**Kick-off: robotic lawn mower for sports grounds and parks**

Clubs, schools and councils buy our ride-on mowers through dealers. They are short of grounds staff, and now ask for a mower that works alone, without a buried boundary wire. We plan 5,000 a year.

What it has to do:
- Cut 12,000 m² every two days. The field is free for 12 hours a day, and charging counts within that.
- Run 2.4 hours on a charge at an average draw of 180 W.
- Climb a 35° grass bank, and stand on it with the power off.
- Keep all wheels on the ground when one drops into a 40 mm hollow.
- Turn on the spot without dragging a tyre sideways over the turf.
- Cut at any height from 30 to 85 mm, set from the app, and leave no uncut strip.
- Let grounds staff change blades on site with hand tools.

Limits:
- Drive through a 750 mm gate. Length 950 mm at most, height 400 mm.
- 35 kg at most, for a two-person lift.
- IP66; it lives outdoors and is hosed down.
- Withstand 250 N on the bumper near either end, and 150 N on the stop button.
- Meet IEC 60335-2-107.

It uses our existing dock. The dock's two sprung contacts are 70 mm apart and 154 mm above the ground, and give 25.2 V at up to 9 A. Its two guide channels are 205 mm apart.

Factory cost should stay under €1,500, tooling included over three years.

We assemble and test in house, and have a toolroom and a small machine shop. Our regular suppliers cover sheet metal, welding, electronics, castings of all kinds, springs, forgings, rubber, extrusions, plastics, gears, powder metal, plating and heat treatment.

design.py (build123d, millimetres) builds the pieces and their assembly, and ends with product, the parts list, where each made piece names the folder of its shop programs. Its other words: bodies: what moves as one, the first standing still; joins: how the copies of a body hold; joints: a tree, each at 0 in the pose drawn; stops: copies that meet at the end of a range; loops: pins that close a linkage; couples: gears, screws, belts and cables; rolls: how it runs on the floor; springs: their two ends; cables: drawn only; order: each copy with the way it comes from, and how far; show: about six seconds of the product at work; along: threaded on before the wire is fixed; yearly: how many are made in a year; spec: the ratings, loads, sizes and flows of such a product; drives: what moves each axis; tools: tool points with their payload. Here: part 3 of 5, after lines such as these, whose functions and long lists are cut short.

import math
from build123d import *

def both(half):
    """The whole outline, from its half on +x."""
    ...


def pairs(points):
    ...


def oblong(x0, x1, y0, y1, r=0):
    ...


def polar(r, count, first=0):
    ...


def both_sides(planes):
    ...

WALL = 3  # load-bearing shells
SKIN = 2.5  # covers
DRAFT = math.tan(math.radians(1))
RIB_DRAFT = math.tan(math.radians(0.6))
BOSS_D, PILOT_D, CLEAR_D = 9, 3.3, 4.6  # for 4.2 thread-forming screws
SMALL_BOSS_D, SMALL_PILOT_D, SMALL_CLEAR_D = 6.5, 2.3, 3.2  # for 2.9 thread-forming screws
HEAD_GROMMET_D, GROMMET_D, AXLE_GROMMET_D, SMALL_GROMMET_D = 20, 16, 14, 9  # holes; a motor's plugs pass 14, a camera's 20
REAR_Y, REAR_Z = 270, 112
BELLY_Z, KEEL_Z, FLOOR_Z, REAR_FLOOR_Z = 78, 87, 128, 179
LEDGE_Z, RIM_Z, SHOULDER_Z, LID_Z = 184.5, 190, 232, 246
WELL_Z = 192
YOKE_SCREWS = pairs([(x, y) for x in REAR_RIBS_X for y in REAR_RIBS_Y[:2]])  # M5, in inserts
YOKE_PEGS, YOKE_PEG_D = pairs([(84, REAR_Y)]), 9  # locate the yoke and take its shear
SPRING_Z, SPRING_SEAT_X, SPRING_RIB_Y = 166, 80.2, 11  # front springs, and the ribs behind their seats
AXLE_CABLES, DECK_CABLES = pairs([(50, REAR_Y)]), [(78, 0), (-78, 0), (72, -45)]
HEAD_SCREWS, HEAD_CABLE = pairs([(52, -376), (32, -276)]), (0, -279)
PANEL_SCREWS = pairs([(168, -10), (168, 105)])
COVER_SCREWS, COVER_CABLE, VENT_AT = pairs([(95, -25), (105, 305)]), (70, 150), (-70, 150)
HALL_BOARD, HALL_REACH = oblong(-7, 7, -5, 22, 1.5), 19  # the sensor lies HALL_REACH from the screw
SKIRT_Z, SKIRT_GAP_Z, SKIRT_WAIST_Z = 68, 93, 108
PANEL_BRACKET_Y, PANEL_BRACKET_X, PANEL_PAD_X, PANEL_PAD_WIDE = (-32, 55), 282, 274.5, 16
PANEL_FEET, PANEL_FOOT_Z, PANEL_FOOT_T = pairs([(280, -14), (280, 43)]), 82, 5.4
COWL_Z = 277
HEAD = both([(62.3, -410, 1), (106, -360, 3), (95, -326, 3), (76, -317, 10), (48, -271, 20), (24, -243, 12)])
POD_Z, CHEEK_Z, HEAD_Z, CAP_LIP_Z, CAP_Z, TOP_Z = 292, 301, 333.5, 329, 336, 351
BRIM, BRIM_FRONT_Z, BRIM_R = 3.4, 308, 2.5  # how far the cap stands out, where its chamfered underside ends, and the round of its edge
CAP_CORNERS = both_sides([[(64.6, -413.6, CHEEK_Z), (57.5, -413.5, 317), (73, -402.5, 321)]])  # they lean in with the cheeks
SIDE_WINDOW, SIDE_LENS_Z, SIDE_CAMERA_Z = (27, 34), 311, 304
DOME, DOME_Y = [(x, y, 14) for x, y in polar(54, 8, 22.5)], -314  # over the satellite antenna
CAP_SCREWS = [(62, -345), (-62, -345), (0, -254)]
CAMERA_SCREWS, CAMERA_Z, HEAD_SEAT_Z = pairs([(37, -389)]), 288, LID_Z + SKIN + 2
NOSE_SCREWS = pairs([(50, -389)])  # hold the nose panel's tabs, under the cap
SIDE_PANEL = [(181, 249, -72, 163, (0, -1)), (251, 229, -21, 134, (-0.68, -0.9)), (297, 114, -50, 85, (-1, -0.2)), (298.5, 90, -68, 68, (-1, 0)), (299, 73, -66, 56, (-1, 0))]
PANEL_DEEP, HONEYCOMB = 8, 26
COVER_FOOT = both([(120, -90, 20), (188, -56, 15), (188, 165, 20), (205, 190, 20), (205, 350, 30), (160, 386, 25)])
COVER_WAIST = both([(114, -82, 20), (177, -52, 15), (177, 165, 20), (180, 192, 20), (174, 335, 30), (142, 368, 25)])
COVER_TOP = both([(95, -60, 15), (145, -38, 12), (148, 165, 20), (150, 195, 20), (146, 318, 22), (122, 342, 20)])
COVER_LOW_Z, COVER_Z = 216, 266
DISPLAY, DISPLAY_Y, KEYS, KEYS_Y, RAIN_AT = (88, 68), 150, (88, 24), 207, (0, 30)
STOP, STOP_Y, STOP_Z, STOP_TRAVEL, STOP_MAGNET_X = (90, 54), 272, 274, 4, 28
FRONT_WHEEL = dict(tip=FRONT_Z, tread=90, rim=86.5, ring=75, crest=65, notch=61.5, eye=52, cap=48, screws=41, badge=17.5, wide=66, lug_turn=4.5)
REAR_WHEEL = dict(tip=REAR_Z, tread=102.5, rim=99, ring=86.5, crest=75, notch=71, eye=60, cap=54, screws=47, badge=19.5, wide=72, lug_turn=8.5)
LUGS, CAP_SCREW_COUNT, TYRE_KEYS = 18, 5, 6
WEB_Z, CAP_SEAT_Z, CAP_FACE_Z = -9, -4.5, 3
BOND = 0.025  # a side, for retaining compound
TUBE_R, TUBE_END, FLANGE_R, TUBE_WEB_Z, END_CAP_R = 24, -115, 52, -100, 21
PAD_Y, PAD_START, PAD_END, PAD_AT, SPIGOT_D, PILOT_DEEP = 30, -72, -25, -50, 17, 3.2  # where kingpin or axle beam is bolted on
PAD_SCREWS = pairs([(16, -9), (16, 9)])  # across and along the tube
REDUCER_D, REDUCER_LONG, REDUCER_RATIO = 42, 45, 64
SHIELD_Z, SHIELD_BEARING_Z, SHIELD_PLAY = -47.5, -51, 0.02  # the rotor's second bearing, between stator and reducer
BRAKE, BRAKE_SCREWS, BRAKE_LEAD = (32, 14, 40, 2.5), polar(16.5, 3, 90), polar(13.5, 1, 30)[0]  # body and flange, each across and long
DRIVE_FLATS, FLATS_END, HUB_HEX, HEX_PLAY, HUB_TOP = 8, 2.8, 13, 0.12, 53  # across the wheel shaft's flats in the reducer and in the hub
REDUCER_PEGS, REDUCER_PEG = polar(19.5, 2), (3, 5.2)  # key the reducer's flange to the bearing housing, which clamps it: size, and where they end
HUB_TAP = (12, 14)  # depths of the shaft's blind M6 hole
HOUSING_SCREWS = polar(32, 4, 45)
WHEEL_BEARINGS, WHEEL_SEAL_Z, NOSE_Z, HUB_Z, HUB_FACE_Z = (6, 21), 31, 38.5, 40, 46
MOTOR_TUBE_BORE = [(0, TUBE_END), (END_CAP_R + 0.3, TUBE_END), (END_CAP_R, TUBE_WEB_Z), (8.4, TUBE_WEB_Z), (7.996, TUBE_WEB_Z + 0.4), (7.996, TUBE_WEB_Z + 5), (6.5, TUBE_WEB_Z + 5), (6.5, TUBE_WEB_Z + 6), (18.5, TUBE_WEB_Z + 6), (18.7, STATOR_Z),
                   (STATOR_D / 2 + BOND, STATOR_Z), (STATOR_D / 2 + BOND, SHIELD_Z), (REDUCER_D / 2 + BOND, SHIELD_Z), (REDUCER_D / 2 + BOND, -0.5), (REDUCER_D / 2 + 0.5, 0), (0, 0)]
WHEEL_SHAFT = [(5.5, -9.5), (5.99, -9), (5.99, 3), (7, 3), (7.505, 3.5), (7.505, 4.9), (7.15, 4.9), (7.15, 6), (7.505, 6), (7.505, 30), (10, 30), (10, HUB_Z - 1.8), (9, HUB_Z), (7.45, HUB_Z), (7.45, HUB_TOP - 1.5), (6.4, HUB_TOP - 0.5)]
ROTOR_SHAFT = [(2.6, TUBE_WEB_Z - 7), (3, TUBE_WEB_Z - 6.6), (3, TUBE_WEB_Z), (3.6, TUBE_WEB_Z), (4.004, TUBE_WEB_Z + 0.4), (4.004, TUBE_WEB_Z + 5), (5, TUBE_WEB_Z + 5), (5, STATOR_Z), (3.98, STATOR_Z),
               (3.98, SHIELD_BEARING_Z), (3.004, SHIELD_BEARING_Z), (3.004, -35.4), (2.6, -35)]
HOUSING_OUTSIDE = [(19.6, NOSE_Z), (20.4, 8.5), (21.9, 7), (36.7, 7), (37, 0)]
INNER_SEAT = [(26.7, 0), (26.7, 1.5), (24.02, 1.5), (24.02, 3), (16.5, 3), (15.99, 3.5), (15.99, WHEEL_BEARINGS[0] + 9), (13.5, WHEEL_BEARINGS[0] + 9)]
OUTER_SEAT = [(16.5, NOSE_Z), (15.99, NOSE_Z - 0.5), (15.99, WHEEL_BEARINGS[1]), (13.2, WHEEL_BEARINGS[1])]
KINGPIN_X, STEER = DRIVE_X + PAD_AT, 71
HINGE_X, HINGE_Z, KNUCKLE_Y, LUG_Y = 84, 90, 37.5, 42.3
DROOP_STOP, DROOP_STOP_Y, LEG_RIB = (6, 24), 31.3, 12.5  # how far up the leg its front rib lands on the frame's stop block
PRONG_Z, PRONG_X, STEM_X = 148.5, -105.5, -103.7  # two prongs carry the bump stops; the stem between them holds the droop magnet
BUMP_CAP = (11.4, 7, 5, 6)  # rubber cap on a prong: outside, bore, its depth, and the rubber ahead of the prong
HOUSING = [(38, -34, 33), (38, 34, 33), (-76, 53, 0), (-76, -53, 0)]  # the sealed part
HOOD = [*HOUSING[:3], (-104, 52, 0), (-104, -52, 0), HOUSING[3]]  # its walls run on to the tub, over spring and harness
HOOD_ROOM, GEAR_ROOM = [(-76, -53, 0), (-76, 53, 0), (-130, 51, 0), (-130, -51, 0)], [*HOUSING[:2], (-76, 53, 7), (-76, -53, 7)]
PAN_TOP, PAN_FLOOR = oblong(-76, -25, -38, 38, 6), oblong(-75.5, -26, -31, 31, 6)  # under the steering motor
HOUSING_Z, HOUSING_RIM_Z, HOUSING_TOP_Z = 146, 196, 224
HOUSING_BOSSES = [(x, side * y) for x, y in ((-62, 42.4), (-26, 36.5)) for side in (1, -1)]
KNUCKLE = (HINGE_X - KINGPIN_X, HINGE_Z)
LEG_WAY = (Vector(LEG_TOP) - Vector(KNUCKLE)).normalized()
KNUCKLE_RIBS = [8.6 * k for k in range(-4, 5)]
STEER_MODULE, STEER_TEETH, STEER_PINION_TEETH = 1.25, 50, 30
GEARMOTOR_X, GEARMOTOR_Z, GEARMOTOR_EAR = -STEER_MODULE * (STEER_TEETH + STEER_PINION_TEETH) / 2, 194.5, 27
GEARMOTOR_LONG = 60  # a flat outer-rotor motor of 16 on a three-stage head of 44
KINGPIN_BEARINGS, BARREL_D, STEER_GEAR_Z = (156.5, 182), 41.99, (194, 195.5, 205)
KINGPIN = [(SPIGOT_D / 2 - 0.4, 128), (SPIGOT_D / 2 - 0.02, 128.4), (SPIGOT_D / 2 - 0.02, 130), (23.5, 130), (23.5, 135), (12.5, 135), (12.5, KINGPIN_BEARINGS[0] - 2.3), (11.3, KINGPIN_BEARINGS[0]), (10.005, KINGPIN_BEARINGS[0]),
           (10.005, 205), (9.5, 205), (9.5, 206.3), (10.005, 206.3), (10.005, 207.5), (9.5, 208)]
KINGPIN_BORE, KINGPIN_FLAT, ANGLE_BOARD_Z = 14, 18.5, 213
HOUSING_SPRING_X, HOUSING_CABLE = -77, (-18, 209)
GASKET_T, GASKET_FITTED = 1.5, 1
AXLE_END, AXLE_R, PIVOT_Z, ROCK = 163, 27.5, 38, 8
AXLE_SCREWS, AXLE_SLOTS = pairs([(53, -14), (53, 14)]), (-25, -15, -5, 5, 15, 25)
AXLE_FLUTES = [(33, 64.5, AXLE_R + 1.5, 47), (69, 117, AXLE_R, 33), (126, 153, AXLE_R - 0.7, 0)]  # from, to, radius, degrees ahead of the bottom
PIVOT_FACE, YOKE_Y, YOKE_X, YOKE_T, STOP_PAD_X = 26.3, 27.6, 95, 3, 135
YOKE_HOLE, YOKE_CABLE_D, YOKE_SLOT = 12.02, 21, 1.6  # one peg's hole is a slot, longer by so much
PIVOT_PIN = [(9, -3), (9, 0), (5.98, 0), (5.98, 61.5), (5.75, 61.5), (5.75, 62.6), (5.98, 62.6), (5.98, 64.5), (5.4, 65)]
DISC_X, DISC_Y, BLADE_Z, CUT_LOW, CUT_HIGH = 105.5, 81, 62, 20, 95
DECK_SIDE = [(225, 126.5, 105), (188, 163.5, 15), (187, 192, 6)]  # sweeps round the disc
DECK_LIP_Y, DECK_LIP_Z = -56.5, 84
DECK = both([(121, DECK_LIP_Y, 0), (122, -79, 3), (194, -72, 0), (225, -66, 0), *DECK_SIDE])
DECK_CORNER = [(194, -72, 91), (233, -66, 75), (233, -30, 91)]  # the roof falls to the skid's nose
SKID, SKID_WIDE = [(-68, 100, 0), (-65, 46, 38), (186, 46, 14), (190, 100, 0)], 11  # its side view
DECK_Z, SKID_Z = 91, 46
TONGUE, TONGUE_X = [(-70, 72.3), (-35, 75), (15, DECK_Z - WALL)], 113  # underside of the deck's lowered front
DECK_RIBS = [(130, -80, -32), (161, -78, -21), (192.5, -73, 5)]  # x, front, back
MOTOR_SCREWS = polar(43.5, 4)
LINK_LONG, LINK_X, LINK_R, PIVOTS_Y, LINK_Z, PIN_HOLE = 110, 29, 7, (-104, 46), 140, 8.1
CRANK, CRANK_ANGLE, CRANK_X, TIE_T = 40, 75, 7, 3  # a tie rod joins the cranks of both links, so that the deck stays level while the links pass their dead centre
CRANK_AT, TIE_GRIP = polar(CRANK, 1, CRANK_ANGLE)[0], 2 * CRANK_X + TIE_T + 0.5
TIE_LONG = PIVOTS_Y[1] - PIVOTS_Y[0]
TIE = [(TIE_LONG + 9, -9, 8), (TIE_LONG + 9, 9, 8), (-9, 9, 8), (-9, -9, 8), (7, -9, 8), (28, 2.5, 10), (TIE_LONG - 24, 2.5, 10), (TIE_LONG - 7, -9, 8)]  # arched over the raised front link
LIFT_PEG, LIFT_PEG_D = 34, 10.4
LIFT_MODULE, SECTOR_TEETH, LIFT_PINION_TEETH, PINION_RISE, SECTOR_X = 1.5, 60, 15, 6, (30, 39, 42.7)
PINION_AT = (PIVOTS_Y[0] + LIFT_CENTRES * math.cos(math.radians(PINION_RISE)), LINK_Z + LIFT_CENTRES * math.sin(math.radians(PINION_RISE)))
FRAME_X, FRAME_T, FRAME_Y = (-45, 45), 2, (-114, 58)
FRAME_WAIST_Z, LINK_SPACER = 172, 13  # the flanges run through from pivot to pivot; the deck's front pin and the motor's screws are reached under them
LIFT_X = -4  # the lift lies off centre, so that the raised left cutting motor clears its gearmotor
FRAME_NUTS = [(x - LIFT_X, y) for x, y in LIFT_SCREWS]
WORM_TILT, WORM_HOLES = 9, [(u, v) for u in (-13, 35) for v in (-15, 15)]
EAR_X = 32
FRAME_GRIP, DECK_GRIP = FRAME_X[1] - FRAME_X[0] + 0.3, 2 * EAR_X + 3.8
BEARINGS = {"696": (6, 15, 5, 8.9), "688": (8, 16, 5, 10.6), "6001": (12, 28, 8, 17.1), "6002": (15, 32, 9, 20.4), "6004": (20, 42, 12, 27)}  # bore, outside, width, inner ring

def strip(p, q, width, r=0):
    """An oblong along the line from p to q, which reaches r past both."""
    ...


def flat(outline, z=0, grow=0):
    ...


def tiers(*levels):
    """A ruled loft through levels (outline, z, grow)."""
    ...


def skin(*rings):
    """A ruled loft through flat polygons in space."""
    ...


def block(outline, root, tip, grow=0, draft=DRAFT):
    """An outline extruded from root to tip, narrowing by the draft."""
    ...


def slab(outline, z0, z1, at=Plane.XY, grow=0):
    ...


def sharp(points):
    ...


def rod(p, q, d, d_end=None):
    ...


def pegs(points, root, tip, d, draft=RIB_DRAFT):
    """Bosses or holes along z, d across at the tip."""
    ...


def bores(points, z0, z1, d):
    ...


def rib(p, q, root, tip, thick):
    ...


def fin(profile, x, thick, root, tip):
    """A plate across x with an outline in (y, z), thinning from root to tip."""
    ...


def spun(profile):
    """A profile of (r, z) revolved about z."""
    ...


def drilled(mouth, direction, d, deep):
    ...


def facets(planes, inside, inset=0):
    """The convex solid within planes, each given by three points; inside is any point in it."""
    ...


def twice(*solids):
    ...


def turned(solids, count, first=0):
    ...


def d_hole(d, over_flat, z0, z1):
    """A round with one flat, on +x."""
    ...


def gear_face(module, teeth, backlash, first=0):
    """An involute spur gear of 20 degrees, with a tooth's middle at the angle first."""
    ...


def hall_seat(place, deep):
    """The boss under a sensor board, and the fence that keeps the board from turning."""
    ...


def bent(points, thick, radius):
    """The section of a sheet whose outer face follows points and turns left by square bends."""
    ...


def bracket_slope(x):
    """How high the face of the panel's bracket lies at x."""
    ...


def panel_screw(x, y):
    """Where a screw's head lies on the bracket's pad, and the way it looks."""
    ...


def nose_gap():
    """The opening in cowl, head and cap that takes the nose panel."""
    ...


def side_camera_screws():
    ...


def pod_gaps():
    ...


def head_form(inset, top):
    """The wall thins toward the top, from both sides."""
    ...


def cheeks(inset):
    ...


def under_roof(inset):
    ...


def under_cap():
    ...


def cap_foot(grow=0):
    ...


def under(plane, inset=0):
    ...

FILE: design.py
def make_head():
    floor = COWL_Z + SKIN
    with BuildPart() as head:
        add([head_form(0, HEAD_Z + 1) & under_cap(), cheeks(0) - cap_foot(0.15)])
        add([head_form(SKIN, HEAD_Z + 2), cheeks(SKIN)], mode=Mode.SUBTRACT)
        add([nose_gap(), block(oblong(-57.5, 57.5, -420, -400), CHEEK_Z, CAP_Z, draft=-DRAFT), *pod_gaps()], mode=Mode.SUBTRACT)
        # screw wells and bosses
        add([*pegs(HEAD_SCREWS, COWL_Z + 1, LID_Z + SKIN, 14, DRAFT), *pegs(CAP_SCREWS, floor - 1, HEAD_Z - 5.5, BOSS_D - 0.6), *pegs(CAMERA_SCREWS + NOSE_SCREWS, floor - 1, CAMERA_Z, SMALL_BOSS_D),
             *pegs(side_camera_screws(), POD_Z - 4, SIDE_CAMERA_Z, SMALL_BOSS_D)])
        add([*pegs(HEAD_SCREWS, floor + 1, HEAD_SEAT_Z, 9.4, DRAFT), *bores(HEAD_SCREWS, LID_Z, LID_Z + 6, CLEAR_D), *bores([HEAD_CABLE], COWL_Z - 1, floor + 1, HEAD_GROMMET_D),
             *pegs(CAP_SCREWS, HEAD_Z, HEAD_Z - 17.5, PILOT_D), *pegs(CAP_SCREWS, COWL_Z - 1, HEAD_Z - 20, 4), *pegs(CAMERA_SCREWS + NOSE_SCREWS, CAMERA_Z + 1, CAMERA_Z - 9, SMALL_PILOT_D),
             *pegs(side_camera_screws(), SIDE_CAMERA_Z + 1, POD_Z - 2, SMALL_PILOT_D)], mode=Mode.SUBTRACT)
    return head.part


def make_side_window():
    with BuildPart() as window:
        with BuildSketch():
            with Locations((0, SIDE_WINDOW[1] / 2)):
                RectangleRounded(SIDE_WINDOW[0] - 0.1, SIDE_WINDOW[1], 0.5)
            with Locations((0, SIDE_LENS_Z - POD_Z - SKIN)):
                Circle(7.15, mode=Mode.SUBTRACT)
        extrude(amount=2)
    return window.part


def dome(inset):
    outline = [(x, y + DOME_Y, r) for x, y, r in DOME]
    return tiers((outline, CAP_Z - 4, -inset), (outline, TOP_Z - 4 - inset / 2, -7 - inset), (outline, TOP_Z - inset, -12 - inset / 2))


def over_brim():
    """All that lies above the brim's chamfered underside, which falls toward the nose."""
    edge = lambda rise: [rise + (BRIM_FRONT_Z if y < -400 else CAP_LIP_Z) for _, y, _ in HEAD]
    return tiers((HEAD, CHEEK_Z, -0.5), (HEAD, edge(0), -0.3), (HEAD, edge(0), 1.2), (HEAD, edge(3.4), BRIM + 1), (HEAD, TOP_Z, BRIM + 1))


def make_head_cap():
    with BuildPart() as cap:
        add(tiers((HEAD, CHEEK_Z, BRIM + 0.5), (HEAD, CAP_Z + 1, BRIM - 0.4)) & under_roof(0))
        fillet([edge for edge in cap.edges() if edge.bounding_box().min.Z > CHEEK_Z + 1 and (abs((edge @ 0.5).X) > 1 or abs((edge @ 0.5).Y + 364) > 20)], BRIM_R)
        add((over_brim() + cap_foot()) & facets(CAP_CORNERS, (0, -300, 300)), mode=Mode.INTERSECT)
        add(dome(0))
        add([block(HEAD, CHEEK_Z - 1, CAP_Z, 0.75) & under_cap(), dome(SKIN), nose_gap()], mode=Mode.SUBTRACT)
        add(pegs(CAP_SCREWS, CAP_Z - 1, HEAD_Z - 5.5, 13.6))
        add([*pegs(CAP_SCREWS, CAP_Z + 1, HEAD_Z - 3, 9), *bores(CAP_SCREWS, HEAD_Z - 7, HEAD_Z, CLEAR_D)], mode=Mode.SUBTRACT)
    return cap.part


# ---------------------------------------------------------------- side panels and top cover


def panel_layer(outer, inner, inset=0, stations=SIDE_PANEL):
    """The side panel between two depths under its face; its edges flare by half the depth."""
    ends = {0: (inset, -0.29 * inset), len(stations) - 1: (0, inset)}
    rings = []
    for k, (x, z, front, back, (u, w)) in enumerate(stations):
        x, z, flare = x + ends.get(k, (0, 0))[0], z + ends.get(k, (0, 0))[1], (k == len(stations) - 1) * 0.4
        at = lambda depth, y, way: (x + u * depth, y + way * (depth / 2 - 1.25 * inset), z + w * depth - flare * depth)
        rings.append([at(outer, front, -1), at(outer, back, 1), at(inner, back, 1), at(inner, front, -1)])
    return skin(*rings)


def panel_foot(x, y):
    """Lies in the pocket behind a pad of the skirt's bracket."""
    inner, low = PANEL_PAD_X + WALL + 0.4, SKIRT_Z + 12
    seat = bracket_slope(inner) + WALL * math.sqrt(2)
    outline = [(297.5, low - 0.2, 0), (297, low + 15.4, 0), (inner + 0.5, low + 15, 3), (inner, seat, 0), (inner + seat - low, low, 0)]
    return slab(outline, -y - 4, -y + 4, Plane.XZ) & rib((y, 0), (y, 200), 300, 270, PANEL_FOOT_T + 0.3).moved(Plane.YZ.location)


def foot_hole(x, y):
    """Mouth, direction, size and depth of the hole for a foot's screw."""
    at, way = panel_screw(x, y)
    return Vector(at) - way * WALL, -way, SMALL_PILOT_D, 8


def panel_form():
    """The left panel as moulded, without the holes in its feet."""
    pitch = HONEYCOMB * math.sqrt(3) / 2
    cells = [(-40 + HONEYCOMB * (k + row % 2 / 2), 155 + pitch * row) for row in range(-1, 5) for k in range(-1, 8)]
    with BuildPart() as side:
        add(panel_layer(0, PANEL_DEEP) & under([(181, 0, LID_Z + SKIN), (181, 1, LID_Z + SKIN), (191, 0, LID_Z + SKIN - 0.2)]))
        add(panel_layer(SKIN, PANEL_DEEP + 1, SKIN, [(171, 251.9, -79, 167, (0, -1)), *SIDE_PANEL[1:]]), mode=Mode.SUBTRACT)
        ribs = panel_layer(1, 5.2, 1) & slab(oblong(240, 300, -100, 200), 146, 220)
        add(ribs - [slab(sharp([(y + u, z + v) for u, v in polar((HONEYCOMB - 1.5) / math.sqrt(3), 6, 30)]), 230, 310, Plane.YZ) for y, z in cells])
        # feet in the skirt's bracket and tabs on the lid
        add([panel_foot(x, y) for x, y in PANEL_FEET if x > 0])
        add([skin(*[[(at, y - half, LID_Z + thin), (at, y + half, LID_Z + thin), (at, y + half, LID_Z + SKIN - thin), (at, y - half, LID_Z + SKIN - thin)] for at, half, thin in ((x - 6, 8.5, 0.2), (183, 9, 0))]) for x, y in PANEL_SCREWS if x > 0])
        add([slab([(x - 8, y - 2.6, 0), (x + 2.3, y - 2.3, 2.2), (x + 2.3, y + 2.3, 2.2), (x - 8, y + 2.6, 0)], LID_Z - 1, LID_Z + 4) for x, y in PANEL_SCREWS if x > 0], mode=Mode.SUBTRACT)
    return side.part


def make_left_panel():
    with BuildPart() as side:
        add(panel_form())
        add([drilled(*foot_hole(x, y)) for x, y in PANEL_FEET if x > 0], mode=Mode.SUBTRACT)
    return side.part


def make_right_panel():
    with BuildPart() as side:
        add(make_left_panel())
        mirror(about=Plane.YZ, mode=Mode.REPLACE)
    return side.part


def cover_form(inset, bottom):
    return tiers((COVER_FOOT, bottom, -inset), (COVER_FOOT, 232 - inset / 3, -0.5 - inset), (COVER_WAIST, 254 - inset * 0.7, -inset * 0.8), (COVER_TOP, COVER_Z - inset, -inset / 3))


def cover_gap():
    """Ahead of the rear wheels the top cover ends above the side panels."""
    return slab(sharp([(-120, 200), (190, 200), (172, 250), (-120, 250)]), -220, 220, Plane.YZ)


def centred(size, y, r):
    return oblong(-size[0] / 2, size[0] / 2, y - size[1] / 2, y + size[1] / 2, r)


def make_top_cover():
    with BuildPart() as cover:
        add(cover_form(0, COVER_LOW_Z))
        add([cover_form(SKIN, COVER_LOW_Z - 1), cover_gap()], mode=Mode.SUBTRACT)
        # the rest is on top
        add([*pegs(COVER_SCREWS, COVER_Z - 1, LID_Z, 14.4, DRAFT), block(centred(STOP, STOP_Y, 10), COVER_Z - 1, LID_Z + 10, 3), block(centred(DISPLAY, DISPLAY_Y, 4), COVER_Z - 1, COVER_Z - 4.2, 2.5)])
        add([*pegs(COVER_SCREWS, COVER_Z + 1, LID_Z + SKIN, 9.6, DRAFT), *bores(COVER_SCREWS, LID_Z - 1, LID_Z + 4, CLEAR_D), block(centred(STOP, STOP_Y, 10), LID_Z + 9, COVER_Z + 1, 0.45),
             slab(centred([v + 0.4 for v in DISPLAY], DISPLAY_Y, 4), COVER_Z - 2, COVER_Z + 1), slab(centred([v - 8 for v in DISPLAY], DISPLAY_Y, 2), COVER_Z - 6, COVER_Z),
             slab(centred([v + 0.4 for v in KEYS], KEYS_Y, 4), COVER_Z - 0.6, COVER_Z + 1), *bores([(0, KEYS_Y)], COVER_Z - 4, COVER_Z, 6), *bores([RAIN_AT], COVER_Z - 4, COVER_Z + 1, 16.2)], mode=Mode.SUBTRACT)
    return cover.part


def make_stop_button():
    low, outline, magnets = LID_Z + STOP_TRAVEL, centred(STOP, 0, 10), pairs([(STOP_MAGNET_X, 0)])
    with BuildPart() as button:
        add([tiers((outline, low + 5, 0.1), (outline, STOP_Z - 2, -0.22), (outline, STOP_Z, -2.2)), block(outline, low + 3.6, LID_Z + 10, 3), block(outline, low + 4, low, 0.1)])
        add(block(outline, low - 1, STOP_Z - SKIN, -2.3), mode=Mode.SUBTRACT)
        add([*pegs([(0, 0)], STOP_Z - 1, STOP_Z - 9, 12.6), *pegs(magnets, STOP_Z - 1, low + 1, 13.6)])
        add([*pegs([(0, 0)], STOP_Z - 10, STOP_Z - SKIN, 8.6), *pegs(magnets, low, low + 6, 10.1), *pegs(magnets, low + 5, STOP_Z - SKIN, 8.4)], mode=Mode.SUBTRACT)
    return button.part


# ---------------------------------------------------------------- wheels


def rim_r(w, z):
    return w["rim"] - z * RIB_DRAFT


def tyre_keys(w, grow):
    return turned([skin(*[[(rim_r(w, z) + u, v * (wide + grow), z) for u, v in ((-1, -1), (1.1 + grow, -1), (1.1 + grow, 1), (-1, 1))] for z, wide in ((-8 + grow, 2), (-w["wide"] - grow, 2.6))])], TYRE_KEYS, 90)


def tyre(w):
    wide, foot, tip = w["wide"], w["tread"] - 1, w["tip"]
    half = lambda r, z: 2.8 + (tip - r) / 4 - abs(z + 16) * DRAFT
    section = lambda z, top: [(r, side * half(r, z), z) for r, side in ((foot, -1), (top, -1), (top, 1), (foot, 1))]
    lug = skin(section(0, tip - 2), section(-2, tip - 0.15), section(-16, tip), section(-19, tip - 3.5), section(-0.64 * wide, tip - 3.8))
    lug -= block(oblong(tip - 6.5, tip, -1.6, 1.6), -0.66 * wide, -22)
    with BuildPart() as part:
        add(spun([(rim_r(w, 0), 0), (w["tread"], 0), (w["tread"] + 0.6, -wide / 2), (w["tread"] + 0.2, -wide), (rim_r(w, -wide), -wide)]))
        add(turned([lug, lug.mirror(Plane.XY.offset(-wide / 2)).rotate(Axis.Z, 180 / LUGS)], LUGS, 90 - w["lug_turn"]))
        add(tyre_keys(w, 0.05), mode=Mode.SUBTRACT)
    return part.part


def ring_screws(w):
    return polar(w["crest"] + 1, CAP_SCREW_COUNT, 90 + 180 / CAP_SCREW_COUNT)


def rim(w):
    wide, step, inside = w["wide"], w["ring"] + 0.8, rim_r(w, 0) - SKIN
    section = [(12.3, WEB_Z, 0), (step - 0.2, WEB_Z, 0.6), (step, 0, 0), (rim_r(w, 0), 0, 0), (rim_r(w, -wide), -wide, 0), (rim_r(w, -wide) - SKIN, -wide, 0), (inside, -SKIN, 1.3), (step + SKIN, -SKIN, 1.3),
               (step + SKIN - 0.2, WEB_Z - WALL, 2), (12.3, WEB_Z - WALL, 0)]
    stiffener = [(58, -1.3, 0), (inside - 0.1, -1.3, 1.3), (inside + 0.6, -4.5, 0), (inside + 1.5, -4.5, 0), (inside + 1.5, 4.5, 0), (inside + 0.6, 4.5, 0), (inside - 0.1, 1.3, 1.3), (58, 1.3, 0)]  # rounded into the drum
    with BuildPart() as part:
        add(Solid.revolve(flat(section).moved(Plane.XZ.location), 360, Axis.Z))
        add([*tyre_keys(w, 0), *turned([block(stiffener, -2, 4.5 - wide, draft=RIB_DRAFT) - spun([(0, 0), (step + 1, 0), (step + 1, WEB_Z - 1), (0, WEB_Z - 1)])], 2 * CAP_SCREW_COUNT)])
        add([*bores(polar(w["screws"], CAP_SCREW_COUNT, 90), WEB_Z - 4, WEB_Z + 1, 5.5), *bores(ring_screws(w), WEB_Z - 4, WEB_Z + 1, SMALL_CLEAR_D)], mode=Mode.SUBTRACT)
    return part.part


def rim_cover(w):
    z, r = 2 - w["wide"], rim_r(w, -w["wide"]) - SKIN - 0.15
    with BuildPart() as part:
        add(spun([(FLANGE_R + 1.6, z), (r - 5, z), (r - 3.5, z - 1.5), (r, z - 1.5), (r - 0.05, z + SKIN), (r - 2.5, z + SKIN), (FLANGE_R + 1.6, z + SKIN)]))
    return part.part


def ring_notches(w):
    corner = lambda r, a, round_off=0: (r * math.cos(math.radians(a)), r * math.sin(math.radians(a)), round_off)
    return turned([block([corner(w["eye"] - 5, -19), corner(w["notch"], -14, 0.5), corner(w["notch"] + 0.6, 0, 40), corner(w["notch"], 14, 0.5), corner(w["eye"] - 5, 19)], WEB_Z - 1, 5, draft=-2 * DRAFT)], CAP_SCREW_COUNT, 90)


def ring_form(w, inset, bottom):
    return spun([(w["eye"] + inset - 0.15, bottom), (w["eye"] + inset, -5.5 - inset * 0.4), (w["crest"] + inset * 0.2, 2 - inset * 1.1), (w["ring"] - 0.2 - inset, 0.3 - inset * 0.9), (w["ring"] - inset - 0.05, bottom)])


def ring(w):
    with BuildPart() as part:
        add(ring_form(w, 0, WEB_Z))
        add(ring_form(w, 2.2, WEB_Z - 1), mode=Mode.SUBTRACT)
        add(pegs(ring_screws(w), 0.3, WEB_Z, 6))
        add([*ring_notches(w), *pegs(ring_screws(w), WEB_Z - 1, WEB_Z + 8, SMALL_PILOT_D)], mode=Mode.SUBTRACT)
    return part.part


def cap(w):
    r, crown, screws = w["cap"], w["screws"] - 9, polar(w["screws"], CAP_SCREW_COUNT, 90)
    outer = spun([(0, CAP_FACE_Z - 0.5), (w["badge"], CAP_FACE_Z - 0.5), (w["badge"] + 0.3, CAP_FACE_Z), (crown, CAP_FACE_Z), (r - 0.2, -3), (r, WEB_Z), (0, WEB_Z)])
    with BuildPart() as part:
        add(outer)
        add(spun([(0, CAP_FACE_Z - SKIN), (crown - 0.4, CAP_FACE_Z - SKIN), (r - 2.3, -4.6), (r - 2.1, WEB_Z - 1), (0, WEB_Z - 1)]), mode=Mode.SUBTRACT)
        add([boss & outer for boss in pegs(screws, CAP_FACE_Z, WEB_Z, 13.4)])
        add([*pegs(screws, CAP_FACE_Z + 1, CAP_SEAT_Z, 10.4), *pegs(screws, WEB_Z - 1, CAP_SEAT_Z + 1, 5.5)], mode=Mode.SUBTRACT)
    return part.part


def make_front_tyre():
    return tyre(FRONT_WHEEL)


def make_rear_tyre():
    return tyre(REAR_WHEEL)


def make_front_rim():
    return rim(FRONT_WHEEL)


def make_rear_rim():
    return rim(REAR_WHEEL)


def make_front_rim_cover():
    return rim_cover(FRONT_WHEEL)


def make_rear_rim_cover():
    return rim_cover(REAR_WHEEL)


def make_front_trim_ring():
    return ring(FRONT_WHEEL)


def make_rear_trim_ring():
    return ring(REAR_WHEEL)


def make_front_hub_cap():
    return cap(FRONT_WHEEL)


def make_rear_hub_cap():
    return cap(REAR_WHEEL)


# ---------------------------------------------------------------- wheel drive, the same at all four wheels


def shaft(profile):
    return spun([(0, profile[0][1]), *profile, (0, profile[-1][1])])


def pad_pocket():
    """What is cored out of the pad, round its five bosses."""
    along_y = Plane((0, 0, 0), x_dir=LEFT, z_dir=AFT).location
    bosses = [*pegs([(x, -PAD_AT - z) for x, z in PAD_SCREWS], 0, PAD_Y + 4, 9.6, DRAFT), *pegs([(0, -PAD_AT)], 0, PAD_Y + 4, SPIGOT_D + 4.5, DRAFT)]
    room = block(oblong(-17.5, 17.5, 9, -PAD_START - 3, 1.5), PAD_Y + 3, 10) - bosses
    return room.moved(along_y) - rod((0, 0, PAD_START), (0, 0, 0), 2 * TUBE_R + 1.2)


def motor_tube_form():
    """The tube as cast, without its bore."""
    with BuildPart() as tube:
        add(spun([(0, TUBE_END), (TUBE_R, TUBE_END), (TUBE_R + 1.1, -4), (35.5, -4), (35.8, -8), (38.2, -8), (38.5, -4), (49.2, -4), (49.5, -8), (FLANGE_R - 0.3, -8), (FLANGE_R, 0), (0, 0)]))
        add(block(both([(20, 0, 0), (22.5, 12, 0), (22.5, PAD_Y + 0.5, 4)]), PAD_START, -1, draft=-RIB_DRAFT))
        add([*turned([block(strip((36, 0), (51, 0), 2.6), -3, -7.5, draft=3 * DRAFT)], 12, 15), *pegs(HOUSING_SCREWS, -1, -13, 9.4, 2 * DRAFT)])
        add(pad_pocket(), mode=Mode.SUBTRACT)
    return tube.part


def make_motor_tube():
    with BuildPart() as tube:
        add(motor_tube_form())
        add([spun(MOTOR_TUBE_BORE), slab(oblong(-30, 30, PAD_Y, PAD_Y + 5), PAD_START - 1, PAD_END)], mode=Mode.SUBTRACT)
        # tapped holes, the kingpin's pilot and the cable's way
        add([*bores(HOUSING_SCREWS, -8.5, 1, 4), *bores(HOUSING_SCREWS, -11, 0, 3.3), rod((0, 10, PAD_AT), (0, PAD_Y, PAD_AT), 8), rod((0, PAD_Y - PILOT_DEEP, PAD_AT), (0, PAD_Y + 1, PAD_AT), SPIGOT_D),
             *bores(BRAKE_SCREWS, TUBE_WEB_Z - 1, TUBE_WEB_Z + 6.5, 3), *bores([BRAKE_LEAD], TUBE_WEB_Z - 1, TUBE_WEB_Z + 6.5, 4),
             *[rod((x, PAD_Y - deep, PAD_AT + z), (x, PAD_Y + 1, PAD_AT + z), d) for x, z in PAD_SCREWS for d, deep in ((5, 9.5), (4.2, 12))]], mode=Mode.SUBTRACT)
    return tube.part


def make_tube_cap():
    """A rubber plug, drawn free: its two beads are squeezed in the tube's bore."""
    beads = [point for z in (2, 5) for point in ((END_CAP_R + 0.15, z - 1), (END_CAP_R + 0.6, z), (END_CAP_R + 0.15, z + 1))]
    with BuildPart() as end:
        add(spun([(0, -3), (TUBE_R - 1.5, -3), (TUBE_R, -1.5), (TUBE_R, 0), (END_CAP_R + 0.25, 0), *beads, (END_CAP_R - 2.6, 6), (END_CAP_R - 2.9, 0), (0, 0)]))
    return end.part


def housing_form(inside):
    with BuildPart() as housing:
        add(spun([*inside, *HOUSING_OUTSIDE]))
        add([*pegs(HOUSING_SCREWS, 8, -1, 4.4, 2 * DRAFT), *pegs(REDUCER_PEGS, 0, REDUCER_PEG[1] + 0.4, REDUCER_PEG[0] + 0.15, 2 * DRAFT)], mode=Mode.SUBTRACT)
    return housing.part


def make_bearing_housing():
    return housing_form([*INNER_SEAT, *OUTER_SEAT[::-1]])


def shield_form(bore):
    with BuildPart() as shield:
        add([*bores([(0, 0)], SHIELD_Z, -REDUCER_LONG, REDUCER_D), *bores([(0, 0)], SHIELD_BEARING_Z, SHIELD_Z, 20)])
        add(bores([(0, 0)], SHIELD_BEARING_Z - 1, 0, bore), mode=Mode.SUBTRACT)
    return shield.part


def make_bearing_shield():  # the rotor's bearing slides in it
    return shield_form(BEARINGS["696"][1] + SHIELD_PLAY)


def hexagon(flats):
    return sharp(polar(flats / math.sqrt(3), 6))


def make_wheel_shaft():
    end = WHEEL_SHAFT[-1][1]
    with BuildPart() as part:
        add(shaft(WHEEL_SHAFT))
        add(twice(slab(oblong(DRIVE_FLATS / 2 - 0.015, 9, -9, 9), -10, FLATS_END)), mode=Mode.SUBTRACT)  # the flats that the reducer drives
        add(bores([(0, 0)], HUB_Z, end + 1, 18)[0] - slab(hexagon(HUB_HEX - HEX_PLAY), HUB_Z - 1, end + 2), mode=Mode.SUBTRACT)
        add([drilled((0, 0, end), DOWN, 5, HUB_TAP[1]), *bores([(0, 0)], end - HUB_TAP[0], end + 1, 6)], mode=Mode.SUBTRACT)
    return part.part


def make_rotor_shaft():
    with BuildPart() as part:
        add(shaft(ROTOR_SHAFT))
    return part.part


def hub_screws():
    return polar(FRONT_WHEEL["screws"], CAP_SCREW_COUNT, 90) + polar(REAR_WHEEL["screws"], CAP_SCREW_COUNT, 270)


def wheel_hub_form():
    with BuildPart() as hub:
        add(spun([(0, HUB_Z), (12.5, HUB_Z), (14, 42.5), (49.8, 42.5), (50.1, 38), (52.7, 38), (53, HUB_FACE_Z), (12.1, HUB_FACE_Z), (11.85, HUB_TOP), (0, HUB_TOP)]))
        add([*pegs(hub_screws(), 44, 36, 9.6, 2 * DRAFT), *turned([block(strip((12, 0), (51, 0), 3), 43, HUB_Z, draft=3 * DRAFT)], 10)])
    return hub.part


def make_wheel_hub():  # five holes for the front wheel and five for the rear
    with BuildPart() as hub:
        add(wheel_hub_form())
        add([slab(hexagon(HUB_HEX), 30, 60), *bores(hub_screws(), 30, 50, 5)], mode=Mode.SUBTRACT)
    return hub.part


# ---------------------------------------------------------------- steering and front suspension


def on_leg(along, out):
    """A point (x, z) so far up the swing arm's leg from its hinge, and so far outward of the line from the hinge to the leg's top."""
    p = Vector(KNUCKLE) + LEG_WAY * along + Vector(LEG_WAY.Y, -LEG_WAY.X) * out
    return (p.X, p.Y)

def steering_housing_form():
    """The housing as cast, without its bores: an open box on a leg whose outer face is smooth down to the ribbed knuckle."""
    thinning = lambda y, thick: rib((-200, y), (0, y), HOUSING_Z + 4, 70, thick)
    along_y = lambda outline: slab(sharp(outline), -50, 50, Plane.XZ)
    bar = lambda d: rod((KNUCKLE[0], -50, HINGE_Z), (KNUCKLE[0], 50, HINGE_Z), d)
    back, pan_z = HOUSING[2][0], GEARMOTOR_Z - GEARMOTOR_LONG - WALL
    web = along_y([KNUCKLE, (KNUCKLE[0] + 9.4, HINGE_Z), (KNUCKLE[0] + 9.7, HINGE_Z + 5), on_leg(17, LEG_RIB), on_leg(72, LEG_RIB), (back - 0.4, HOUSING_Z + 1), on_leg(47.8, 8.5), on_leg(19.5, 8.5), (KNUCKLE[0], HINGE_Z + 9.4)]) + bar(19)
    ribs = along_y([(KNUCKLE[0], HINGE_Z + 8), on_leg(20, 10), on_leg(66, 10), (back + 1, HOUSING_Z + 1)])
    flanks = along_y([(KNUCKLE[0], HINGE_Z + 8), on_leg(20, 10), on_leg(66, 10), (back + 1, HOUSING_Z + WALL), (HOOD[3][0] - 0.05, HOUSING_Z + WALL)])
    between = block(oblong(-130, back - 0.35, -34.6, 34.6), HOUSING_Z + 4, HINGE_Z, draft=RIB_DRAFT)
    rings = bar(25.02) & along_y([(-130, 70), (-90, 70), (-90, 110), on_leg(18, 1), on_leg(0, 1), (-130, HINGE_Z)])
    rings += along_y([KNUCKLE, on_leg(0, LEG_RIB - 0.02), on_leg(18, LEG_RIB - 0.02), on_leg(18, 9)])
    pan = lambda inset: tiers((PAN_FLOOR, pan_z + inset * 5 / 6, -inset), (PAN_TOP, HOUSING_Z + 0.5 + inset, -inset))
    with BuildPart() as housing:
        add(block(HOOD, HOUSING_Z, HOUSING_RIM_Z, draft=RIB_DRAFT))
        add([block(HOOD_ROOM, HOUSING_Z + WALL, HOUSING_RIM_Z + 1, -3.7, -RIB_DRAFT).moved(Pos(3.4, 0)), between], mode=Mode.SUBTRACT)
        add([pan(0), (web + (flanks - between)) & thinning(0, 2 * KNUCKLE_Y + 1.3), *[rings & thinning(y, 4.2) for y in KNUCKLE_RIBS], *[ribs & rib((-200, y), (0, y), HINGE_Z, HOUSING_Z + 4, 4.2) for y in KNUCKLE_RIBS[2::4]]])
        add([block(GEAR_ROOM, HOUSING_RIM_Z + 1, HOUSING_Z + WALL, -3.6, RIB_DRAFT), pan(WALL) & block(oblong(back + 4.2, 0, -50, 50), HOUSING_Z + 4, pan_z)], mode=Mode.SUBTRACT)
        # barrel, bosses, spring's seat and prongs
        add([*pegs([(0, 0)], HOUSING_Z + 1, STEER_GEAR_Z[0], 48.4), *pegs([(GEARMOTOR_X, y) for y in (GEARMOTOR_EAR, -GEARMOTOR_EAR)], pan_z + 2, GEARMOTOR_Z - 4, 7.2),
             *[block(strip((x, y), (x, y + math.copysign(2.4, y)), 9, 4.4), HOUSING_Z + 1, HOUSING_RIM_Z, draft=RIB_DRAFT) for x, y in HOUSING_BOSSES]])
        add([rod((-74, 0, SPRING_Z), (HOUSING_SPRING_X, 0, SPRING_Z), 23.3, 23), rod((-76, 0, SPRING_Z), (HOUSING_SPRING_X - 5, 0, SPRING_Z), 15.6, 14.8)])
        add([rod((-73.5, 0, PRONG_Z), (STEM_X, 0, PRONG_Z), 8.8, 7.4), *[rod((-73.5, y, PRONG_Z), (PRONG_X, y, PRONG_Z), 8.4, BUMP_CAP[1]) for y in (SPRING_RIB_Y, -SPRING_RIB_Y)]])
        add(rod((HOUSING_SPRING_X - 6, 0, SPRING_Z), (HOUSING_SPRING_X + 0.5, 0, SPRING_Z), 10.8, 10), mode=Mode.SUBTRACT)
        add([rod((KNUCKLE[0], side * KNUCKLE_Y, HINGE_Z), (KNUCKLE[0], side * 45, HINGE_Z), 19.6) for side in (1, -1)], mode=Mode.SUBTRACT)
    return housing.part


def barrel_bore():
    (lower, upper), seat = KINGPIN_BEARINGS, BARREL_D / 2
    return [(seat, HOUSING_Z - 1), (seat, lower + 12), (18, lower + 12), (17.7, upper), (seat, upper), (seat, HOUSING_RIM_Z)]


def make_steering_housing():
    feet = [(GEARMOTOR_X, GEARMOTOR_EAR), (GEARMOTOR_X, -GEARMOTOR_EAR)]
    with BuildPart() as housing:
        add(steering_housing_form())
        add([shaft(barrel_bore()), rod((KNUCKLE[0], -45, HINGE_Z), (KNUCKLE[0], 45, HINGE_Z), 12)], mode=Mode.SUBTRACT)
        add([hole for at, top in ((HOUSING_BOSSES, HOUSING_RIM_Z), (feet, GEARMOTOR_Z - 4)) for hole in (*bores(at, top - 10, top + 1, 4), *bores(at, top - 12.5, top, 3.3))], mode=Mode.SUBTRACT)
    return housing.part


def make_steering_gasket():
    with BuildPart() as gasket:
        extrude(flat(GEAR_ROOM, grow=-0.6), GASKET_T, dir=(0, 0, 1))
        extrude(flat(GEAR_ROOM, grow=-3.7), GASKET_T, dir=(0, 0, 1), mode=Mode.SUBTRACT)
    return gasket.part


def steering_cover_form(outline, inset, bottom):
    return tiers((outline, bottom, -0.5 - inset), (outline, HOUSING_TOP_Z - 4 - inset / 2, -0.8 - inset), (outline, HOUSING_TOP_Z - inset, -4.5 - inset / 2))


def angle_place():
    """The angle sensor hangs over the pinion, which turns less than once from lock to lock."""
    return Plane((GEARMOTOR_X, HALL_REACH, ANGLE_BOARD_Z), x_dir=(1, 0, 0), z_dir=(0, 0, -1)).location


def make_steering_cover():
    low, hall, back = HOUSING_RIM_Z + GASKET_FITTED, [(GEARMOTOR_X, HALL_REACH)], HOUSING[2][0]
    room = [*HOUSING[:3], *HOOD_ROOM[2:], HOUSING[3]]
    with BuildPart() as cover:
        add(steering_cover_form(HOOD, 0, low))
        add(steering_cover_form(room, WALL, low - 1), mode=Mode.SUBTRACT)
        # the wall between gears and hood, screw wells, stops for the gasket's squeeze and the sensor's seat
        add([part & steering_cover_form(HOOD, 1, low) for part in (rib((back + 2.15, -60), (back + 2.15, 60), HOUSING_TOP_Z, low, WALL + 0.3), *pegs(HOUSING_BOSSES, HOUSING_TOP_Z, low, 13.6))])
        add([*bores(HOUSING_BOSSES, HOUSING_RIM_Z, low + 1, 8), *hall_seat(angle_place(), HOUSING_TOP_Z - 2 - ANGLE_BOARD_Z)])
        add([*pegs(HOUSING_BOSSES, HOUSING_TOP_Z + 1, low + SKIN, 9.3), *bores(HOUSING_BOSSES, low - 2, low + 4, 4.4), *pegs(hall, ANGLE_BOARD_Z - 1, ANGLE_BOARD_Z + 9, SMALL_PILOT_D),
             rod((-80, *HOUSING_CABLE), (-70, *HOUSING_CABLE), GROMMET_D)], mode=Mode.SUBTRACT)
    return cover.part


def kingpin_screws():
    return [(along, aside) for aside, along in PAD_SCREWS]


def make_kingpin():  # hollow for the wheel motor's lead and its plugs
    with BuildPart() as pin:
        add(shaft(KINGPIN))
        add([*bores([(0, 0)], 120, 210, KINGPIN_BORE), *bores(kingpin_screws(), 129, 136, 5.5), slab(oblong(KINGPIN_FLAT - 10, 14, -14, 14), STEER_GEAR_Z[0], 209)], mode=Mode.SUBTRACT)
    return pin.part


def make_steering_gear():
    hub, low, top = STEER_GEAR_Z
    with BuildPart() as gear:
        extrude(gear_face(STEER_MODULE, STEER_TEETH, 0.08).moved(Pos(0, 0, low)), top - low, dir=(0, 0, 1))
        add(bores([(0, 0)], hub, low, 26))
        add(d_hole(20.05, KINGPIN_FLAT + 0.05, hub - 1, top + 1), mode=Mode.SUBTRACT)
    return gear.part


def make_steering_pinion():
    with BuildPart() as pinion:
        extrude(gear_face(STEER_MODULE, STEER_PINION_TEETH, 0.08, 180 / STEER_PINION_TEETH), 9, dir=(0, 0, 1))
        add(d_hole(8 + 2 * BOND, 7 + 2 * BOND, -1, 10), mode=Mode.SUBTRACT)
    return pinion.part


# ---------------------------------------------------------------- rear axle


def beam_form(inset, bottom):
    plan = oblong(-AXLE_END - 20, AXLE_END + 20, -AXLE_R, AXLE_R, 0)
    channel = tiers((plan, bottom, -inset), (plan, 26 - inset / 2, -0.5 - inset), (plan, PAD_Y + 4 - inset * 4 / 2.7, -4 - inset / 2))
    channel &= block(oblong(-AXLE_END, AXLE_END, -40, 40), 40, -2, 1 + 4 * inset)
    turret = pegs([(AXLE_CABLES[0][0], 0)], PAD_Y - inset - 0.5, PAD_Y + 13 - inset, AXLE_GROMMET_D + 8 - 2 * inset, 2 * DRAFT)
    return channel + twice(block(oblong(AXLE_CABLES[0][0], KINGPIN_X + 9, -8.2, 8.2, 4), PAD_Y - inset, PAD_Y + 13 - inset, -inset, 2 * DRAFT), *turret)


def beam_screws():
    return [(side * (KINGPIN_X + along), aside) for side in (1, -1) for aside, along in PAD_SCREWS]


def axle_beam_form():
    pad_z = PIVOT_Z + (REAR_FLOOR_Z - REAR_Z - PIVOT_Z - 0.03 - STOP_PAD_X * math.sin(math.radians(ROCK))) / math.cos(math.radians(ROCK))
    with BuildPart() as beam:
        add([beam_form(0, 0), *twice(block(oblong(AXLE_END - 6, KINGPIN_X + 20, -23, 23, 5), PAD_Y, PAD_Y + 3.9, draft=2 * DRAFT))])
        add(beam_form(2.7, -1), mode=Mode.SUBTRACT)
        # pivot boss, stop pads and screw bosses
        add([slab([(11.3, 26, 0), (10.9, PIVOT_Z + 11, 10.8), (-10.9, PIVOT_Z + 11, 10.8), (-11.3, 26, 0)], -30, 30, Plane.XZ) & block(oblong(-20, 20, -AXLE_R, AXLE_R), 0, 60) - beam_form(2.7, -1),
             rod((0, 3 - AXLE_R, PIVOT_Z), (0, AXLE_R - 3, PIVOT_Z), 21.6),
             *twice(block(oblong(STOP_PAD_X - 4, STOP_PAD_X, -5, 5), pad_z, PAD_Y + 12, draft=-2 * DRAFT)), *pegs(AXLE_SCREWS, PAD_Y + 1, 0, 7.6)])
        add([*pegs(beam_screws(), PAD_Y - 1, PAD_Y + 5, 5.5, 2 * DRAFT), *pegs(pairs([(AXLE_CABLES[0][0], 0)]), PAD_Y + 8, PAD_Y + 14, AXLE_GROMMET_D - 0.05, 1.5 * DRAFT)], mode=Mode.SUBTRACT)
    return beam.part


def make_axle_beam():
    with BuildPart() as beam:
        add(axle_beam_form())
        add([rod((0, -30, PIVOT_Z), (0, 30, PIVOT_Z), 14), *[rod((0, y * PIVOT_FACE, PIVOT_Z), (0, y * 30, PIVOT_Z), 24) for y in (1, -1)], *bores(AXLE_SCREWS, -1, 10, 4), *bores(AXLE_SCREWS, 0, 12.5, 3.3)], mode=Mode.SUBTRACT)
    return beam.part


def axle_cover_form(inset):
    half = [(AXLE_R + 1.5, 65.5), (AXLE_R - 0.6, 66.5), (AXLE_R, 68), (AXLE_R, 118), (AXLE_R - 0.7, 120), (AXLE_R - 0.7, 121.5), (AXLE_R - 1.4, 122.3), (AXLE_R - 0.7, 123),
            (AXLE_R - 0.7, 154), (AXLE_R - 1.4, 154.8), (AXLE_R - 0.7, 155.5), (AXLE_R - 0.7, AXLE_END - 1 + 2 * inset), (AXLE_R - 1.1, AXLE_END + 2 * inset)]
    half = half if not inset else [(AXLE_R + 1.5 - inset, 63), (AXLE_R - 0.7 - inset, 65.5), (AXLE_R - 0.7 - inset, AXLE_END + 1)]
    return shaft([*[(r, -x) for r, x in reversed(half)], *half]).rotate(Axis.Y, 90) & block(oblong(-AXLE_END - inset, AXLE_END + inset, -40, 40), 0, -40)


def axle_slots():
    return [block(oblong(x - 1.4, x + 1.4, -21, 12, 1.2), -10, -32, draft=-DRAFT) for x in AXLE_SLOTS]


def axle_flutes():
    groove = lambda start, end, r: shaft([(3.2, start), (4, start + 1), (4, end - 1), (3.2, end)]).rotate(Axis.Y, 90).moved(Pos(0, 0, -r - 3.3))
    return twice(*[groove(*size).rotate(Axis.X, -ahead) for *size, ahead in AXLE_FLUTES])


def make_axle_cover():
    with BuildPart() as cover:
        add(axle_cover_form(0))
        add(axle_cover_form(2.3), mode=Mode.SUBTRACT)
        add([boss & axle_cover_form(1) for boss in pegs(AXLE_SCREWS, -30, 0, 13)])
        add([*pegs(AXLE_SCREWS, -31, -3, 8.6), *bores(AXLE_SCREWS, -4, 1, 4.5), *axle_slots()], mode=Mode.SUBTRACT)
        add(axle_flutes(), mode=Mode.SUBTRACT)
    return cover.part


def yoke_edge():
    """The lower edge of the yoke's flanges, in (x, z)."""
    ends = REAR_FLOOR_Z - REAR_Z - 18
    return [(-YOKE_X, ends, 4), (-18, PIVOT_Z - 14, 10), (18, PIVOT_Z - 14, 10), (YOKE_X, ends, 4)]


def yoke_holes():
    """Screws, the locating peg and cables in the yoke's top: x, y, size."""
    return [(x, y - REAR_Y, d) for points, d in ((YOKE_SCREWS, 5.8), (YOKE_PEGS[:1], YOKE_PEG_D), (AXLE_CABLES, YOKE_CABLE_D)) for x, y in points]


def yoke_slot():
    """For the other peg."""
    x, r = YOKE_PEGS[1][0], YOKE_PEG_D / 2
    return oblong(x - r - YOKE_SLOT / 2, x + r + YOKE_SLOT / 2, -r, r, r - 0.5)


def make_axle_yoke():
    top, wide = REAR_FLOOR_Z - REAR_Z, YOKE_Y + YOKE_T
    with BuildPart() as yoke:
        add(slab(bent([(wide, PIVOT_Z - 14), (wide, top), (-wide, top), (-wide, PIVOT_Z - 14)], YOKE_T, YOKE_T), -YOKE_X, YOKE_X, Plane.YZ))
        add(slab([(YOKE_X, top + 1, 0), (-YOKE_X, top + 1, 0), *yoke_edge()], -40, 40, Plane.XZ), mode=Mode.INTERSECT)
        add([rod((0, -40, PIVOT_Z), (0, 40, PIVOT_Z), YOKE_HOLE), *[rod((x, y, top - 4), (x, y, top + 1), d) for x, y, d in yoke_holes()], slab(yoke_slot(), top - 4, top + 1)], mode=Mode.SUBTRACT)
    return yoke.part


def make_pivot_pin():
    with BuildPart() as pin:
        add(shaft(PIVOT_PIN))
    return pin.part


# ---------------------------------------------------------------- deck and lift


def under_deck(inset):
    """All that lies under the deck's roof, inset below its top."""
    rise = WALL - inset
    dip = slab(sharp([*[(y, z + rise) for y, z in TONGUE], (TONGUE[-1][0], 120), (TONGUE[0][0], 120)]), -150, 150, Plane.YZ)
    return slab(oblong(-260, 260, -120, 220), 30, DECK_Z - inset) - (dip & block(oblong(-TONGUE_X - inset, TONGUE_X + inset, -100, 100), 70, 120, draft=-DRAFT))


def deck_wall(outer, inner):
    plan = both([(DECK_SIDE[0][0], -120, 0), *DECK_SIDE])
    return block(plan, DECK_Z, 30, outer, -DRAFT) - block(plan, DECK_Z + 1, 29, inner, -DRAFT)


def deck_corners(inset):
    return facets(both_sides([DECK_CORNER]), (0, 0, 60), inset)


def skid_side(lift):
    """What lies above the sole of a skid."""
    return Solid.extrude(flat(SKID, 0, -lift), (0, 0, 80)).moved(Plane.YZ.offset(170).location)


def deck_pivots():
    return [y + LINK_LONG for y in PIVOTS_Y]


def deck_form():
    """The deck as moulded, without the holes for the link pins."""
    motors = pairs([(DISC_X, DISC_Y)])
    screws = [(x + u, y + v) for x, y in motors for u, v in MOTOR_SCREWS]
    ears = [fin([(y + 18, 80, 0), (y + 7, LINK_Z + 9, 8), (y - 7, LINK_Z + 9, 8), (y - 18, 80, 0)], EAR_X, 4.6, 80, 150) for y in deck_pivots()]
    gussets = [slab(sharp([(EAR_X, 80), (EAR_X + 10, 80), (EAR_X + 2, LINK_Z - 9), (EAR_X, LINK_Z - 9)]), -y - 2, -y + 2, Plane.XZ) & rib((0, y), (60, y), 80, 140, 3) for y in deck_pivots()]
    with BuildPart() as deck:
        add((block(DECK, DECK_Z, 30, 0, -DRAFT) & under_deck(0) & deck_corners(0)) - (under_deck(WALL) & deck_corners(WALL)))
        add(rib((-TONGUE_X - 1, DECK_LIP_Y + 1.3), (TONGUE_X + 1, DECK_LIP_Y + 1.3), TONGUE[1][1], DECK_LIP_Z, 2.4))  # the lip closes the gap behind the apron
        sole = (deck_wall(SKID_WIDE - WALL, -1) & skid_side(0)) - [skid_side(3.2), slab(oblong(0, 300, 100, 220), SKID_Z + 14, 110)]
        add(twice(*[part & deck_corners(0) for part in (deck_wall(0, -WALL) & skid_side(0), sole)]))  # skids
        add(deck_wall(0, -WALL) & slab(oblong(-190, 190, 172, 220), 78, DECK_Z))
        add(twice(*[block(oblong(DECK_SIDE[0][0] - 1, DECK_SIDE[0][0] + SKID_WIDE - WALL, y - 1.2, y + 1.2), SKID_Z + 1, DECK_Z, draft=RIB_DRAFT) for y in range(-20, 81, 20)]))
        add(twice(*[fin([(front, DECK_Z - 1, 0), (front + 1, SKID_Z, 22), (back, SKID_Z, 0), (back + 1, DECK_Z - 1, 0)], x, 4.2, DECK_Z, SKID_Z) for x, front, back in DECK_RIBS]))
        # ears for the links and ribs on top
        add([part.moved(Pos(LIFT_X, 0)) - under_deck(1) for part in twice(*ears, *gussets)])
        add([*twice(rib((12, 20), (12, 168), DECK_Z - 1, DECK_Z + 7, 2.2)), *[rib((-64, y), (64, y), DECK_Z - 1, DECK_Z + 5, 2.2) for y in (66, 96)]])
        add([*bores(motors, DECK_Z - 4, DECK_Z + 1, 44), *bores(screws, DECK_Z - 4, DECK_Z + 1, 4.5)], mode=Mode.SUBTRACT)
    return deck.part


def make_deck():
    with BuildPart() as deck:
        add(deck_form())
        add([rod((LIFT_X - 40, y, LINK_Z), (LIFT_X + 40, y, LINK_Z), PIN_HOLE) for y in deck_pivots()], mode=Mode.SUBTRACT)
    return deck.part


def link_eyes():
    return [(0, 0), (LINK_LONG, 0), CRANK_AT]


def link_form():
    """A ladder link along x with its crank, its pins along z, pocketed from both sides."""
    outline = strip((0, 0), (LINK_LONG, 0), 2 * LINK_R, LINK_R)
    pockets = [oblong(6.6 + 24.7 * k, 29.3 + 24.7 * k, 2.5 - LINK_R, LINK_R - 2.5, 1.5) for k in range(4)]
    crank = [(CRANK + 6.6, -6.6, 6.3), (CRANK + 6.6, 6.6, 6.3), (1, 6.6, 0), (1, -6.6, 0)]
    with BuildPart() as link:
        add(tiers((outline, -LINK_X, 0), (outline, 0, LINK_X * RIB_DRAFT), (outline, LINK_X, 0)))
        add([tiers((crank, -CRANK_X, 0), (crank, 0, CRANK_X * RIB_DRAFT), (crank, CRANK_X, 0)).rotate(Axis.Z, CRANK_ANGLE)])
        add([block(oblong(9, CRANK - 6.6, -4, 4, 1.5), side * (CRANK_X + 1), side * 1.2, draft=RIB_DRAFT).rotate(Axis.Z, CRANK_ANGLE) for side in (1, -1)], mode=Mode.SUBTRACT)
        add([block(pocket, side * (LINK_X + 1), side * 1.2, draft=RIB_DRAFT) for pocket in pockets for side in (1, -1)], mode=Mode.SUBTRACT)
        add([core for side in (1, -1) for core in pegs(link_eyes(), side * (LINK_X + 1), 0, 7.2)], mode=Mode.SUBTRACT)
    return link.part


def make_lift_link():
    with BuildPart() as link:
        add(link_form())
        add(bores(link_eyes(), -40, 40, PIN_HOLE), mode=Mode.SUBTRACT)
    return link.part


def make_tie_rod():
    with BuildPart() as tie:
        extrude(flat(TIE), TIE_T, dir=(0, 0, 1))
        with Locations((0, 0, TIE_T), (TIE_LONG, 0, TIE_T)):
            Hole(PIN_HOLE / 2)
    return tie.part


def make_lift_sector():
    low, top, hub = SECTOR_X
    first, peg = PINION_RISE + 180 / SECTOR_TEETH, [(LIFT_PEG, -LINK_R - LIFT_PEG_D / 2 - 0.15)]  # the front link rests on the peg
    edge = lambda teeth, r: (*polar(r, 1, first + (teeth + 0.5) * 360 / SECTOR_TEETH)[0], 0)
    outline = [(-1, -5.5, 0), edge(-7, 41), edge(-7, 70), (80, 10, 0), edge(5, 70), edge(5, 41), (-3.5, 4.2, 0)]
    with BuildPart() as sector:
        add(Solid.extrude(gear_face(LIFT_MODULE, SECTOR_TEETH, 0.2, first).moved(Pos(0, 0, low + 1)), (0, 0, top - low - 1)) & block(outline, low, top + 1, draft=RIB_DRAFT))
        add(block(outline, top + 1, low + 4, -3.2) & rod((0, 0, low), (0, 0, top + 2), 78.6, 79), mode=Mode.SUBTRACT)
        add([*pegs([(0, 0)], low + 2, hub, 13.6), *pegs([(0, 0)], low + 2, low - 0.7, 13.6), *pegs(peg, low + 2, LINK_X - 9, LIFT_PEG_D)])
        add([*pegs([(0, 0)], hub + 1, low - 2, PIN_HOLE), *pegs(peg, low + 5, LINK_X - 6.5, 4.6)], mode=Mode.SUBTRACT)
    return sector.part


def make_lift_pinion():
    with BuildPart() as pinion:
        extrude(gear_face(LIFT_MODULE, LIFT_PINION_TEETH, 0.1, 180), 10, dir=(0, 0, 1))
        add(d_hole(8 + 2 * BOND, 7 + 2 * BOND, -1, 11), mode=Mode.SUBTRACT)
    return pinion.part


def worm_screws():
    return [tuple(Vector(PINION_AT) + Vector(at).rotate(Axis.Z, WORM_TILT))[:2] for at in WORM_HOLES]


def frame_flanges():
    """The lift frame's hanging flanges: side, outline in (y, z), holes (y, z, d)."""
    top, (front, back), (y, z) = WELL_Z - 2 * FRAME_T, PIVOTS_Y, PINION_AT
    pins, motor = [(at, LINK_Z, PIN_HOLE) for at in PIVOTS_Y], [(y, z, 14), *[(*at, 4.5) for at in worm_screws()]]
    nose = [(FRAME_Y[0], top, 0), (FRAME_Y[0], LINK_Z - 10, 6)]
    tail = [(back - 26, FRAME_WAIST_Z, 8), (back - 12, LINK_Z - 10, 6), (FRAME_Y[1], LINK_Z - 10, 6), (FRAME_Y[1], top, 0)]
    return [(0, [*nose, (front + 12, LINK_Z - 10, 6), (front + 26, FRAME_WAIST_Z, 8), *tail], pins),
            (1, [*nose, (y - 20, z - 24, 6), (y + 44, z - 17, 4), (y + 44, FRAME_WAIST_Z, 8), *tail], pins + motor)]


def make_lift_frame():
    left, right = FRAME_X
    section = bent([(right, LINK_Z - 20), (right, WELL_Z), (left, WELL_Z), (left, LINK_Z - 20)], FRAME_T, FRAME_T)
    keep = [slab(oblong(left + 2 * FRAME_T + 1.5, right - 2 * FRAME_T - 1.5, *FRAME_Y), 180, 200)]
    for side, outline, holes in frame_flanges():
        outline = [(y, WELL_Z + 1 if z > 180 else z, r) for y, z, r in outline]
        x = FRAME_X[side]
        keep.append(slab(outline, x - 8, x + 8, Plane.YZ) - [rod((x - 9, y, z), (x + 9, y, z), d) for y, z, d in holes])
    with BuildPart() as frame:
        add(keep)
        add(slab(section, -FRAME_Y[1], -FRAME_Y[0], Plane.XZ), mode=Mode.INTERSECT)
        add(bores(FRAME_NUTS, WELL_Z - 3, WELL_Z + 1, 5.4), mode=Mode.SUBTRACT)
    return frame.part


def link_pin(grip):
    return [(6, -2), (6, 0), (3.98, 0), (3.98, grip), (3.5, grip), (3.5, grip + 1), (3.98, grip + 1), (3.98, grip + 2.5), (3.5, grip + 3)]


def make_frame_pin():
    with BuildPart() as pin:
        add(shaft(link_pin(FRAME_GRIP)))
    return pin.part


def make_tie_pin():
    with BuildPart() as pin:
        add(shaft(link_pin(TIE_GRIP)))
    return pin.part


def make_deck_pin():
    with BuildPart() as pin:
        add(shaft(link_pin(DECK_GRIP)))
    return pin.part
